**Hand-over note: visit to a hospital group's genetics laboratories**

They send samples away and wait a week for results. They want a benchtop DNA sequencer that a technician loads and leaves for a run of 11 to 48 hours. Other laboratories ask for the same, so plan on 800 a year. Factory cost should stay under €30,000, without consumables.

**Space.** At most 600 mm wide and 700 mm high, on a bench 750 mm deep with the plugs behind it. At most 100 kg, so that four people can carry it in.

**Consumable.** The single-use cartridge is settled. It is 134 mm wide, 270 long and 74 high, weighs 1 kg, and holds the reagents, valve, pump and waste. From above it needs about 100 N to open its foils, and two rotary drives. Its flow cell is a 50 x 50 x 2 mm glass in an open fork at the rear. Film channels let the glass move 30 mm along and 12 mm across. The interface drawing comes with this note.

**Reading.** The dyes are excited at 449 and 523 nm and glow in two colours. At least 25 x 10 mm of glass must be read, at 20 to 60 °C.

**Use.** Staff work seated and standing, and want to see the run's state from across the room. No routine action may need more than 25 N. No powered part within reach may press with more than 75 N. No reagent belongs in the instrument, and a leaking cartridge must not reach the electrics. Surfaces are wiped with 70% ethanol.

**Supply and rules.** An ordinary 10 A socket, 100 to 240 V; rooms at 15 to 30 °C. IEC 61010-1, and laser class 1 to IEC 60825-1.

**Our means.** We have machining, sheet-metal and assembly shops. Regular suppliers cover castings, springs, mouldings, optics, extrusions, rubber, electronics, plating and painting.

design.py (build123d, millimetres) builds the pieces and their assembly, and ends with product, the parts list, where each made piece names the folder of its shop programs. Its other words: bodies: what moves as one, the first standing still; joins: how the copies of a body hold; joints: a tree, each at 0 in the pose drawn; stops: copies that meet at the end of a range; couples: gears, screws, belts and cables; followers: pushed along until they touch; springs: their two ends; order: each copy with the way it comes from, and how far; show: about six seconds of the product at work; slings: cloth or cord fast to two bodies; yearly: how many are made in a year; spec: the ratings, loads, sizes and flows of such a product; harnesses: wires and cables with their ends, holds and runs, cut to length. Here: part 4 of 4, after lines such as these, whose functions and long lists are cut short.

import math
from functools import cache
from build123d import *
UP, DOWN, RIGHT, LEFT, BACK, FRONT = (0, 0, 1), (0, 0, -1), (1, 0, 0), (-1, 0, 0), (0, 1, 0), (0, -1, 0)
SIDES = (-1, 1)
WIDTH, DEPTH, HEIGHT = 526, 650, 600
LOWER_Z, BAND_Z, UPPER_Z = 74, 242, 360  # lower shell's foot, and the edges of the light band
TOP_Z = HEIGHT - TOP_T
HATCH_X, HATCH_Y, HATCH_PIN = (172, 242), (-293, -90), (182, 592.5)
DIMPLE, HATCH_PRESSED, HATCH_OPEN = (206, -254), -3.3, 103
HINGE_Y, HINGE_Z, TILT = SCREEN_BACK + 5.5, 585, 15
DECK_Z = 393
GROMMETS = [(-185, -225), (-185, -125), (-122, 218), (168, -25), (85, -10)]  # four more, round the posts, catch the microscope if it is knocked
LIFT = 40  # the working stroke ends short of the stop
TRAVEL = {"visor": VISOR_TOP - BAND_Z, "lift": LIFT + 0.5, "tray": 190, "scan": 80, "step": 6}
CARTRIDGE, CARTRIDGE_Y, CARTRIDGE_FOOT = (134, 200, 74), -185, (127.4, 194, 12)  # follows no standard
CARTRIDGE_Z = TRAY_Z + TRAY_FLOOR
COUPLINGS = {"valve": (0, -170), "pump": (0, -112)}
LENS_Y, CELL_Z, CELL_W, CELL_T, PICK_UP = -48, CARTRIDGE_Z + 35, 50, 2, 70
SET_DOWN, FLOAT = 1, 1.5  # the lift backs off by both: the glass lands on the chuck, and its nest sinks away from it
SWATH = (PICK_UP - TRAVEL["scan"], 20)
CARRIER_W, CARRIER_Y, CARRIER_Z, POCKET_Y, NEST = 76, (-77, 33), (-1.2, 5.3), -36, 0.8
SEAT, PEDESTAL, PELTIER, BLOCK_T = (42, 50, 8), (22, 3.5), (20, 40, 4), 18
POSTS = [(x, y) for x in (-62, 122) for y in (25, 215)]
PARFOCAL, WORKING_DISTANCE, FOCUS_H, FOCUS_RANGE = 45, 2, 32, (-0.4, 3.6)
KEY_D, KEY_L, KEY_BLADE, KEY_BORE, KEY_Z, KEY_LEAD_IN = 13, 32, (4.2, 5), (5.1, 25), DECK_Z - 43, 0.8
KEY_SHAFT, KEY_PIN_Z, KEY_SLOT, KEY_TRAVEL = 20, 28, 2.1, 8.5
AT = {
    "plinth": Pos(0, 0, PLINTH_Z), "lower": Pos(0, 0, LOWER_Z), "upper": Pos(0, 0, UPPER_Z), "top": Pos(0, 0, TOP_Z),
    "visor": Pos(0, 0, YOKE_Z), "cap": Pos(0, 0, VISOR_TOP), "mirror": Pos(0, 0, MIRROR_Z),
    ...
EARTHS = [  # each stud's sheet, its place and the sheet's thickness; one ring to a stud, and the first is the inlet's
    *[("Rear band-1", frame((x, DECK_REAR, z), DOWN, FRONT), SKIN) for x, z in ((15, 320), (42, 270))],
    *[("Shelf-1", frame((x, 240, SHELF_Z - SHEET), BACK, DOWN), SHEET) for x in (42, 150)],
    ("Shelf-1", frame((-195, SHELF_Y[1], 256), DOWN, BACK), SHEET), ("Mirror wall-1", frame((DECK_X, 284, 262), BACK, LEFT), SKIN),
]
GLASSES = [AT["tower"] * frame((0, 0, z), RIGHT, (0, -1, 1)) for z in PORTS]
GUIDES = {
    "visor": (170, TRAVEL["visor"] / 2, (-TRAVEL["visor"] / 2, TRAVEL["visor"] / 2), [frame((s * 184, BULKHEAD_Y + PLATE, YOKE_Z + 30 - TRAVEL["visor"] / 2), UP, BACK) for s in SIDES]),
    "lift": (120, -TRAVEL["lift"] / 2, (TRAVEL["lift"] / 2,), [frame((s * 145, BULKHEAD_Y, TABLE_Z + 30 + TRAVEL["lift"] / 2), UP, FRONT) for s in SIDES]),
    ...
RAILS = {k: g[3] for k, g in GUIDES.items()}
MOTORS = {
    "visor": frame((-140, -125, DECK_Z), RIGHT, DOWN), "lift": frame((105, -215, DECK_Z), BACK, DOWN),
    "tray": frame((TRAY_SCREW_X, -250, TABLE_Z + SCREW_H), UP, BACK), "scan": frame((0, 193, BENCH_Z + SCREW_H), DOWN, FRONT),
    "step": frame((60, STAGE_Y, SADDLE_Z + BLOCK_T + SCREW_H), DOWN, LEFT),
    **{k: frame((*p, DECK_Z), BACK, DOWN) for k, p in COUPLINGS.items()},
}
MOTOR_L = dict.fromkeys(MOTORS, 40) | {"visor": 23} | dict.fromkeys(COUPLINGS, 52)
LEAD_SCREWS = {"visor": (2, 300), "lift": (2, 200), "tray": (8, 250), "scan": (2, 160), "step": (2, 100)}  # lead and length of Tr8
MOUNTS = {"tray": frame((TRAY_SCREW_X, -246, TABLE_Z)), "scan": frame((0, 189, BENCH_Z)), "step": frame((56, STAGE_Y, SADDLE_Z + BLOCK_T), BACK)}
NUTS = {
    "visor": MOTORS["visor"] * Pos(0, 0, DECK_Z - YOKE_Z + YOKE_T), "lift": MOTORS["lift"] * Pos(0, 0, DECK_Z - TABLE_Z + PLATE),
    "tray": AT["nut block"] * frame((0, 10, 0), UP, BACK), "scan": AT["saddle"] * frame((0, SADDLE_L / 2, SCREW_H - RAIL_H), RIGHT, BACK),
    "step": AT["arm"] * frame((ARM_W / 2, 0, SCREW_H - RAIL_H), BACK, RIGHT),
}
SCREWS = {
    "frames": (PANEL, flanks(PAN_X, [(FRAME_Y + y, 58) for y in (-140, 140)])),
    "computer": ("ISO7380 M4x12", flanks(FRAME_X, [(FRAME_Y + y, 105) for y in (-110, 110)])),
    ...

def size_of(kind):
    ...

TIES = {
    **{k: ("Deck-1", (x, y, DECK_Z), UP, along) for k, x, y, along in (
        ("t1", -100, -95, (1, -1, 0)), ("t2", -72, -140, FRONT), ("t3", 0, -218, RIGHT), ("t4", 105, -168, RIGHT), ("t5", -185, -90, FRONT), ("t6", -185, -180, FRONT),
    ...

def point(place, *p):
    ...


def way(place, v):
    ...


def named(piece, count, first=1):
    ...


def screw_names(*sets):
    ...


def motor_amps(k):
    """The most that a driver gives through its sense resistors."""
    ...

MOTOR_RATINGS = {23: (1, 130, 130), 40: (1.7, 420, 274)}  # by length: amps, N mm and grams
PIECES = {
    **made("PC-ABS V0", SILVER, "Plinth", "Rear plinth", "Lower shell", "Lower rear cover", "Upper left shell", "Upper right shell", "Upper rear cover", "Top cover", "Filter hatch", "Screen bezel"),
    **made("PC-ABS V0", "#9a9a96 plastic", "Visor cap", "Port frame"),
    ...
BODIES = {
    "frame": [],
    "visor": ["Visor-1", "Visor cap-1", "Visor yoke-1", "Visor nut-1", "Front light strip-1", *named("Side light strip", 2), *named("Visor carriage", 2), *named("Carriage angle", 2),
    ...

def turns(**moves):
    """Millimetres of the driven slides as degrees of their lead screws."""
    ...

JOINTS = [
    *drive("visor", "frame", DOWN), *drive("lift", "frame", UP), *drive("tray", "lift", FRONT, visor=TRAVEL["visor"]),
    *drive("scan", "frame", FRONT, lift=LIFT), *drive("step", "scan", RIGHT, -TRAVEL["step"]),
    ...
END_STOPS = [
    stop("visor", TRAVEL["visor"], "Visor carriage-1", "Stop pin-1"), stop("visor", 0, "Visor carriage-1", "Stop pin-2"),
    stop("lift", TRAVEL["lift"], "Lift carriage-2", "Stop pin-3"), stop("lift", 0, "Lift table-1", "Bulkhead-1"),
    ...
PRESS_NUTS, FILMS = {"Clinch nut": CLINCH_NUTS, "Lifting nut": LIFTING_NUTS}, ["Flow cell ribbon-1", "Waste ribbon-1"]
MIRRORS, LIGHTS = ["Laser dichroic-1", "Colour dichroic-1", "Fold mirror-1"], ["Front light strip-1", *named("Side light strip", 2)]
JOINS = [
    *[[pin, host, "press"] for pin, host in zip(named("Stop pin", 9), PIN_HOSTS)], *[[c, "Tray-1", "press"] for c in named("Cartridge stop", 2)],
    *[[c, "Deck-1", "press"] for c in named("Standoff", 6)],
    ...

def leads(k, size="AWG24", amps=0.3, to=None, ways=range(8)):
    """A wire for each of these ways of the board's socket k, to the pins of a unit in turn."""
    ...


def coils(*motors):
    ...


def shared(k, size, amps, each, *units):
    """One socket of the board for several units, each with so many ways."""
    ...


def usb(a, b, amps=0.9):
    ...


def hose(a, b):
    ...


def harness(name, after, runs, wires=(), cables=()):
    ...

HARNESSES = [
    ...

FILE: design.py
    harness("Stage", "Control board-1", [
        *[[k + " socket", length, "t9"] for k, length in (("step", 95), ("scan", 90), ("peltier", 120), ("thermistor", 125), ("scales", 75), ("vacuum", 55), ("cooler", 70), ("button", 50))],
        ["t9", 100, [-118, 216, 391], "u1", 150, "u2", 75, "u3", 155, [0, 155, 360], "m3", 85, [18, 72, 332], "peltier"], ["m3", 80, [-18, 72, 334], "thermistor"],
        ["m3", 60, "chuck"], ["m3", 36, "elbow 1"], ["m3", 36, "elbow 2"],
        ["u2", 180, [60, 60, 378], "u4", 135, [95, 170, 352], "step"], ["u4", 150, [82, 175, 366], "m4", 100, [55, 72, 320], "head 2"], ["m4", 95, [72, 72, 315], "head 1"],
        ["u3", 240, [40, 50, 372], [130, 55, 372], "u5", 150, "suction"], ["u5", 170, "coolant 1"], ["u5", 170, "coolant 2"],
        {"via": ["u1", 130, [-78, 135, 383], "u6", 112, "u8", 120, "u7"], "cover": "ties"}, ["u7", 142, "button"], ["u6", 130, "scan"], ["u7", 145, "vacuum"], ["u7", 75, "cooler"]],
        coils("step", "scan") + leads("peltier", "AWG26 flex", 1.5) + leads("thermistor", "AWG28 flex", 0.01) + shared("scales", "AWG28 flex", 0.1, 4, "head 1", "head 2")
        + leads("vacuum", "AWG26") + leads("cooler", "AWG26") + leads("button", "AWG28", 0.01),
        [hose("chuck", "suction"), hose("elbow 1", "coolant 1"), hose("elbow 2", "coolant 2")]),
    harness("Laser", "@optics", [["laser socket", 90, "laser"]], leads("laser", amps=1.3)),
    harness("Focus", "@optics", [["focus socket", 140, "focus"]], leads("focus", "AWG26")),
    harness("Autofocus", "@optics", [["autofocus socket", 110, "autofocus"]], leads("autofocus", "AWG28", 0.02)),
    harness("Trigger", "@optics", [["trigger socket", 110, "o1", 140, [-62, 185, 505], "shutter 1"], ["o1", 170, [-62, 190, 520], "shutter 2"]], shared("trigger", "AWG28", 0.01, 2, "shutter 1", "shutter 2")),
    harness("Data", "@screen", [
        ["camera 1", 320, [80, 215, 490], "t8"], ["camera 2", 360, [80, 225, 530], "t8"], ["usb socket", 650, [-90, 170, 490], [20, 255, 460], "t8"],
        ["t8", 225, [170, -22, 391], "f1"], ["display", 265, [30, -200, 470], "t7", 250, [163, -30, 391], "f1"], *[["f1", 130, f"port {n}"] for n in range(1, 5)]],
        cables=[usb("usb socket", "port 1"), usb("camera 1", "port 2"), usb("camera 2", "port 3"), usb("display", "port 4", 2)]),
    harness("Hub", "Computer-1", [["hub", 110, "port 5"]], cables=[usb("hub", "port 5")]),
    harness("Network", "@rear band", [["network", 130, "port 6"]], cables=[{"kind": "Cat6", "d": 5.5, "from": "network", "to": "port 6"}]),
]


def put(source, travel, *names):
    return {"put": list(names), "from": list(source), "travel": travel}


def led(path, *names):
    return {"put": list(names), "path": path}


def fasten(*sets, sunk=0):
    """A step for each way in which these screws go in."""
    steps = {}
    for name in sets:
        for copy, place in zip(screw_names(name), SCREWS[name][1]):
            source = tuple(way(place, UP))
            steps.setdefault((name, source), put(source, size_of(SCREWS[name][0])[1] + 2 + sunk))["put"].append(copy)
    return list(steps.values())


def clinch(sheet):
    steps = {}
    for nut, places in PRESS_NUTS.items():
        for n, (host, place) in enumerate(places, 1):
            if host == sheet:
                steps.setdefault(tuple(way(place, UP)), put(way(place, UP), 3))["put"].append(f"{nut}-{n}")
    return list(steps.values())


def group(name, first, *steps):
    return {"group": name, "steps": [{"put": [first]}, *clinch(first), *steps]}


def fit_guide(k):
    count = len(RAILS[k])
    return [put(way(RAILS[k][0], UP), 20, *named(f"{k.title()} rail", count)), *fasten(k + " rails"),
            put(way(RAILS[k][0], RIGHT), GUIDES[k][0] / 2 - GUIDES[k][1] + 25, *named(f"{k.title()} carriage", count))]


def fit_nut(k):
    return [put(way(NUTS[k], UP), 25, f"{k.title()} nut-1"), *fasten(k + " nut")]


def on_stud(piece, *studs):
    return [put(way(EARTHS[n - 1][1], DOWN if piece == "Earth stud" else UP), 14, f"{piece}-{n}") for n in studs]


def fit_motor(k):
    return [put(way(MOTORS[k], DOWN), LEAD_SCREWS[k][1] + 5, f"{k.title()} motor-1", f"{k.title()} lead screw-1"), *fasten(k + " motor")]


def fit_ties(host):
    return [put(tie[2], 8, name) for name, tie in zip(named("Tie mount", len(TIES)), TIES.values()) if tie[0] == host]


def mounted_motor(k):
    return group(k + " drive", f"Motor mount-{list(MOUNTS).index(k) + 1}", *fit_motor(k), *fit_ties(f"{k.title()} motor-1"))


ORDER = [
    {"put": ["Base pan-1"]}, *clinch("Base pan-1"), put(DOWN, 25, *named("Foot", 4)), put(UP, 25, *named("Foot nut", 4)),
    put(LEFT, 20, "USB module-1"), *fasten("sockets"),
    group("left frame", "Side frame-1"), group("right frame", "Side frame-2"), put(UP, 60, "@left frame"), put(UP, 60, "@right frame"), *fasten("frames"),
    put(BACK, 320, "Computer-1"), put(UP, 25, *named("Shim", 4)), *fasten("computer"), put(UP, 30, "Exhaust hood-1"), *fasten("hood"),
    group("pump", "Vacuum pump-1", put(DOWN, 12, *named("Isolator", 2, 5))),
    group("shelf", "Shelf-1", *on_stud("Earth stud", 3, 4, 5), put(BACK, 20, "Cooler-1"), *fasten("cooler"), put(UP, 20, *named("Isolator", 4)), put(DOWN, 10, *named("Lock nut", 4, 5)),
          put(UP, 20, "@pump"), put(DOWN, 10, *named("Supply spacer", 4)), put(DOWN, 20, "Power supply-1", "Drip pan-1"), *fasten("supply", "vacuum", "drip"),
          *on_stud("Toothed washer", 5), *on_stud("Earth nut", 5)),
    put(BACK, 360, "@shelf"), put(UP, 30, *named("Shim", 4, 5)), *fasten("shelf"), *fit_ties("Side frame-2"),
    group("arm", "Chuck arm-1", put(FRONT, 10, *named("Bore plug", 2)), put(RIGHT, 10, "Bore plug-3"), put(DOWN, 5, "Step scale-1"), *fit_nut("step"),
          put(UP, 10, "Peltier module-1"), put(UP, 10, "Flow cell chuck-1"), put(UP, 8, *named("Insulating washer", 2)), put(UP, 8, *named("Chuck wave washer", 2)), *fasten("seat"),
          put(BACK, 12, "Hose barb-1", "Thermistor-1"), put(UP, 8, *named("Hose elbow", 2)), *fit_ties("Chuck arm-1")),
    mounted_motor("step"), mounted_motor("scan"), mounted_motor("tray"),
    group("saddle", "Saddle-1", *fit_nut("scan"), put(RIGHT, 10, "Read head-1"), put(FRONT, 10, "Read head-2"), *fasten("read heads")),
    group("stage", "Bench-1", *fit_guide("scan"), put(UP, 12, *named("Stop pin", 2, 6), "Scan scale-1"), put(UP, 20, "@saddle"), *fasten("scan carriages", sunk=BLOCK_T),
          *fit_guide("step"), put(UP, 12, *named("Stop pin", 2, 8)), put(UP, 20, "@arm"), *fasten("step carriages", sunk=BLOCK_T), put(RIGHT, 110, "@step drive"), put(BACK, 160, "@scan drive"), *fasten("step mount", "scan mount"),
          put(UP, 20, *named("Post", 4)), *fasten("post feet")),
    put(UP, 160, "@stage"), put(UP, 5, *named("Wave washer", 4)), *fasten("bench"),
    group("bulkhead", "Bulkhead-1", *fit_guide("visor"), *fit_guide("lift"), put(BACK, 12, *named("Stop pin", 2)), put(FRONT, 12, "Stop pin-3")),
    put(UP, 80, "@bulkhead"), *fasten("bulkhead"),
    group("yoke", "Visor yoke-1", put(UP, 10, *LIGHTS), *fit_ties("Visor yoke-1"), put(UP, 20, "Visor-1"), *fasten("visor")),
    put(UP, 200, "@yoke"), put(UP, 60, *named("Carriage angle", 2)), *fasten("visor carriages", "visor angles"),
    group("switch", "Switch plate-1", *[put(BACK, 10, f"Door switch-{n}", f"Door switch plunger-{n}") for n in (1, 2)], *fasten("switch")),
    put(UP, 20, "@switch"), *fasten("switch plate"), *fit_ties("Bulkhead-1"),
    group("tray", "Tray-1", put(UP, 10, *named("Cartridge stop", 2), *named("Hold-down screw", 2)), put(LEFT, 10, "Nut block-1"), *fasten("nut block"), *fit_nut("tray")),
    {"group": "cartridge", "steps": [{"put": ["Cartridge-1", *named("Cartridge rotor", 2)]}, put(BACK, 115, "Flow cell carrier-1", *FILMS, "Flow cell glass-1")]},
    group("seat switch", "Switch plate-2", put(DOWN, 10, "Seat switch-1", "Seat switch plunger-1"), *fasten("seat switch")),
    group("loader", "Lift table-1", *fit_guide("tray"), put(UP, 12, *named("Stop pin", 2, 4), *named("Switch post", 2)), put(UP, 50, "@tray"), *fasten("tray carriages"),
          put(FRONT, 300, "@tray drive"), put(BACK, 20, "Screw steady-1"), put(UP, 20, "@seat switch"), *fasten("tray mount", "seat switch plate"), *fit_ties("Lift table-1"),
          put(FRONT, 280, "@cartridge"), put(LEFT, 10, "Detent body-1", "Detent ball-1"), put(RIGHT, 10, "Detent body-2", "Detent ball-2")),  # the user loads the cartridge last of all, with the tray run out
    put(UP, 160, "@loader"), put(UP, 60, *named("Carriage angle", 2, 3)), *fasten("lift carriages", "lift angles"),

    group("deck", "Deck-1", put(DOWN, 15, *named("Standoff", 6)), put(UP, 10, *named("Grommet", len(GROMMETS + POSTS))), *fit_motor("visor"), *fit_motor("lift"),
          *[put(UP, 30, f"Key motor-{n}", f"Key motor shaft-{n}") for n in (1, 2)], *fasten("valve motor", "pump motor"),
          put(DOWN, 20, *named("Key spring", 2)), put(DOWN, 30, *named("Drive key", 2)), put(BACK, 14, *named("Key pin", 2)),
          put(DOWN, 10, *named("Piercing pin", 4), "Tag reader-1"), *fasten("piercers", "reader"), *fit_ties("Deck-1")),
    put(UP, 340, "@deck"), *fasten("deck", "deck front"),
    *[led([[0, 0, -drop], [-NUTS[k].position.X, 0, 0], [0, -250, 0]], *names)  # these two nuts are run up their screws, which centre them
      for k, drop in (("visor", 150), ("lift", 60)) for names in ([f"{k.title()} nut-1"], screw_names(k + " nut"))],
    put(UP, 20, "Control board-1"), *fasten("board"),
    *[group(f"mirror {n}", f"Mirror holder-{n}", put(way(GLASSES[0], DOWN), 10, mirror)) for n, mirror in enumerate(MIRRORS, 1)],
    *[group(f"camera {n}", f"Tube lens-{n}", put(BACK, 10, f"Camera-{n}")) for n in (1, 2)],
    group("optics", "Optical plate-1", put(UP, 10, "Filter tower-1"), *fasten("tower"), put(DOWN, 10, "Focus drive-1", "Focus sleeve-1"), *fasten("focus"), put(DOWN, 10, "Objective-1"),
          *[put(RIGHT, 40, f"@mirror {n}") for n in (1, 2, 3)], *fasten("holders"), put(BACK, 10, "Focus sensor-1"), put(BACK, 15, "Laser engine-1"), *fasten("sensor", "laser"),
          put(BACK, 20, "@camera 1"), put(BACK, 20, "@camera 2"), put(LEFT, 10, *named("Set screw", 4)), *fit_ties("Optical plate-1")),
    put(UP, 5, *named("Post shim", 4)), put(UP, 100, "@optics"), *fasten("post heads"),
    group("rear band", "Rear band-1", *on_stud("Earth stud", 1, 2), put(BACK, 40, "Mains inlet-1", "Mains rocker-1"), put(BACK, 40, "Network coupler-1"),
          put(RIGHT, 20, "Power button body-1", "Power button cap-1"), *on_stud("Toothed washer", 1, 2), *on_stud("Earth nut", 1, 2)),
    group("wall", "Mirror wall-1", *on_stud("Earth stud", 6), *on_stud("Toothed washer", 6), *on_stud("Earth nut", 6)),
    *on_stud("Toothed washer", 3, 4), put(BACK, 60, "@rear band"), *fasten("band"), put(UP, 350, "@wall"), *fasten("mirror"),
    *on_stud("Earth nut", 3, 4),  # in the open, under the shelf's rear edge
    led([[0, -7, 0], [0, 0, 150]], "Port frame-1"), put(UP, 240, "Visor cap-1"),
    group("intake", "Filter housing-1", put(RIGHT, 15, *named("Stud", 4)), put(LEFT, 15, "Fan frame-1", "Fan rotor-1"),
          *[led([[-8, 0, 0], [0, s * 20, 0]], *named("Lock nut", 2, 2 + s)) for s in SIDES], put(RIGHT, 40, "Duct seal-1"), put(RIGHT, 10, "Intake duct-1"), *fasten("duct"),
          put(LEFT, 10, *named("Latch spacer", 2)), put(LEFT, 40, "Latch barrel-1", "Latch plunger-1"), *fasten("latch")),
    put(UP, 60, "@intake"), *fasten("housing"), put(UP, 200, "Air filter-1"),
    group("plate", "Screen plate-1"), group("stand", "Screen stand-1", put(FRONT, 15, *named("Stud", 2, 5))),
    group("screen", "Screen bezel-1", put(BACK, 30, "Touch display-1"), put(BACK, 10, "@plate"), *fasten("bezel"), put(BACK, 5, *named("Screen bumper", 2)),
          *[put(BACK, 10, f"Hinge fixed leaf-{n}", f"Hinge moving leaf-{n}") for n in (1, 2, 3)], *fasten("hinge leaves"), put(BACK, 40, "@stand"), *fasten("hinge roots"),
          put(BACK, 60, "Screen stay-1"), *fasten("stay")),
    put(FRONT, 80, "@screen"), *fasten("screen stand"),
    put(FRONT, 570, "Lower shell-1"), put(BACK, 100, "Lower rear cover-1"), *fasten("lower shell", "lower rear"),
    led([[0, 0, -4], [0, -580, 0]], "Plinth-1"), led([[0, 0, -4], [0, 100, 0]], "Rear plinth-1"), *fasten("plinth"), put(RIGHT, 30, "Keyboard receiver-1"),
    put(LEFT, 80, "Upper left shell-1"), put(RIGHT, 80, "Upper right shell-1"), *fasten("upper shells"),
    group("top frame", "Top frame-1"),
    group("top", "Top cover-1", put(UP, 20, "Filter hatch-1"), put(BACK, 18, "Hatch pin-1"), put(FRONT, 18, "Hatch pin-2"), put(DOWN, 5, "Latch strike-1", "Hinge keeper-1"),
          put(DOWN, 10, "@top frame"), *fasten("keeper", "top frame")),
    led([[0, 10, 0], [0, 0, 60]], "@top"), put(BACK, 100, "Upper rear cover-1"), *fasten("upper rear", "top rear"),
]


def act(name, of, grip, at, by, curve):
    return {"act": name, "joint": of, "from": curve[0][0], "to": curve[-1][0], "grip": grip, "at": list(at), "hold": "Base pan-1", "by": by, "curve": curve, "source": "worked"}


CARTRIDGE_GRIP = (0, CARTRIDGE_Y - CARTRIDGE[1] / 2, CARTRIDGE_Z + 40)
CARTRIDGE_DRAG = [["Cartridge-1", "Tray-1"], "Detent ball-1", "Detent ball-2"]
ACTS = [
    act("switch the mains on", "rocker", "Mains rocker-1", point(AT["inlet"], 7, 14, 6), ["Mains inlet-1"], [[0, 1], [8, 5], [12, 0.5], [18, 2]]),
    act("key press", "button", "Power button cap-1", point(AT["button"], 0, 0, 5), ["Power button body-1"], [[0, 1.5], [1.5, 4], [2, 4]]),
    act("push the flow cell in", "flow cell", "Flow cell carrier-1", point(AT["cell"], 33, 30, CARRIER_Z[1]), ["the cartridge's own snap catch and port gaskets"], [[70, 0.5], [5, 1], [2, 12], [0, 4]]) | {"hold": "Cartridge-1"},
    act("push the cartridge in until it locks", "cartridge", "Cartridge-1", CARTRIDGE_GRIP, CARTRIDGE_DRAG, [[205, 3], [42, 3], [37, 9], [30, 6], [2, 6], [0, 3]]),
    act("pull the cartridge out", "cartridge", "Cartridge-1", CARTRIDGE_GRIP, CARTRIDGE_DRAG, [[0, 3], [1, 16], [3, 6], [34, 6], [42, 3], [205, 3]]),
    act("tilt the screen", "screen", "Screen bezel-1", (0, 2 - DEPTH / 2, UPPER_Z), named("Hinge fixed leaf", 3), [[0, 17], [TILT, 20]]),
    act("press the hatch to release it", "hatch", "Filter hatch-1", (*DIMPLE, HEIGHT - 1), ["Latch plunger-1"], [[0, 6], [HATCH_PRESSED, 7.3]]),
    act("swing the hatch open", "hatch", "Filter hatch-1", (HATCH_X[1], -190, TOP_Z + 1), ["weight", "the latch's magnet"], [[26, 5], [29, 0.2], [75, 0], [HATCH_OPEN, -0.2]]),
    act("lift the air filter out", "filter", "Air filter-1", point(AT["filter"], 0, 0, 192), [["Duct seal-1", "Air filter-1"], "weight"], [[0, 18], [100, 10], [182, 1], [210, 1]]),
]

product = {
    "name": "Benchtop DNA sequencer",
    "yearly": 800,
    "pieces": PIECES,
    "bodies": BODIES,
    "joins": JOINS,
    "joints": JOINTS,
    "stops": END_STOPS,
    "couples": [{"follows": k, "drive": k + " screw", "ratio": lead / 360, "starts": lead // 2, "between": [f"{k.title()} nut-1", f"{k.title()} lead screw-1"]} for k, (lead, _) in LEAD_SCREWS.items()],
    "followers": [
        {"joint": "door switch", "between": ["Door switch plunger-1", "Visor yoke-1"], "toward": 1},
        {"joint": "second door switch", "between": ["Door switch plunger-2", "Visor yoke-1"], "toward": 1},
        {"joint": "seat switch", "between": ["Seat switch plunger-1", "Cartridge-1"], "toward": 1},
        *[{"joint": k + " blade", "between": [f"Drive key-{n}", f"Cartridge rotor-{n}"], "toward": -1} for n, k in enumerate(COUPLINGS, 1)],
        {"joint": "hatch latch", "between": ["Latch plunger-1", "Latch strike-1"], "toward": 1},
        {"joint": "left detent", "between": ["Detent ball-1", "Cartridge-1"], "toward": -1},
        {"joint": "right detent", "between": ["Detent ball-2", "Cartridge-1"], "toward": -1},
    ],
    "springs": [{"copy": f"Key spring-{n}", "from": [k + " key", [*p, DECK_Z - KEY_SHAFT]], "to": [k + " blade", [*p, KEY_Z + KEY_L - KEY_BORE[1]]]} for n, (k, p) in enumerate(COUPLINGS.items(), 1)],
    "slings": [[ribbon, "flow cell", "glass"] for ribbon in FILMS],
    "harnesses": HARNESSES,
    "order": ORDER,
    "show": [
        {"light": True, "seconds": 0.5},
        {"move": turns(visor=TRAVEL["visor"]), "seconds": 0.9},
        {"move": turns(tray=TRAVEL["tray"]) | {"screen": TILT}, "seconds": 1.1},
        {"move": turns(tray=0) | {"screen": 0}, "seconds": 1.1},
        {"move": turns(visor=0) | {"focus": FOCUS_RANGE[1]}, "seconds": 0.9},
        {"move": turns(lift=LIFT), "seconds": 0.4},
        {"move": turns(scan=PICK_UP), "seconds": 0.4},
        {"move": turns(lift=LIFT - SET_DOWN), "seconds": 0.1},
        {"move": turns(lift=LIFT - SET_DOWN - FLOAT) | {"glass up": FLOAT, "focus": 0, "valve key": 90, "valve": 90, "pump key": 360, "pump": 360}, "seconds": 0.5},
        {"move": turns(scan=PICK_UP - SWATH[1], step=TRAVEL["step"]) | {"glass along": SWATH[1], "glass": TRAVEL["step"], "fan": 720}, "seconds": 0.6, "steady": True},
    ],
    "spec": {
        "size": [WIDTH, DEPTH, HEIGHT], "volts": 230, "watts": 750, "range_c": [15, 30],
        "mates": [["Camera-1", "C-mount female"], ["Focus sleeve-1", "M25 nosepiece"]],
        "wetted": ["Cartridge-1", *named("Cartridge rotor", 2), *FILMS, "Flow cell glass-1"], "meets": ["water", "ethanol"],
        "work": [{"drive": k + " screw", "by": "motor", "out": k, "travel": TRAVEL[k], "newtons": push, "rated": round(torque * motor_amps(k) / rated)}
                 for k, push in (("visor", 40), ("tray", 20), ("lift", 100), ("scan", 10)) for rated, torque, _ in [MOTOR_RATINGS[MOTOR_L[k]]]],
        "acts": ACTS,
    },
}
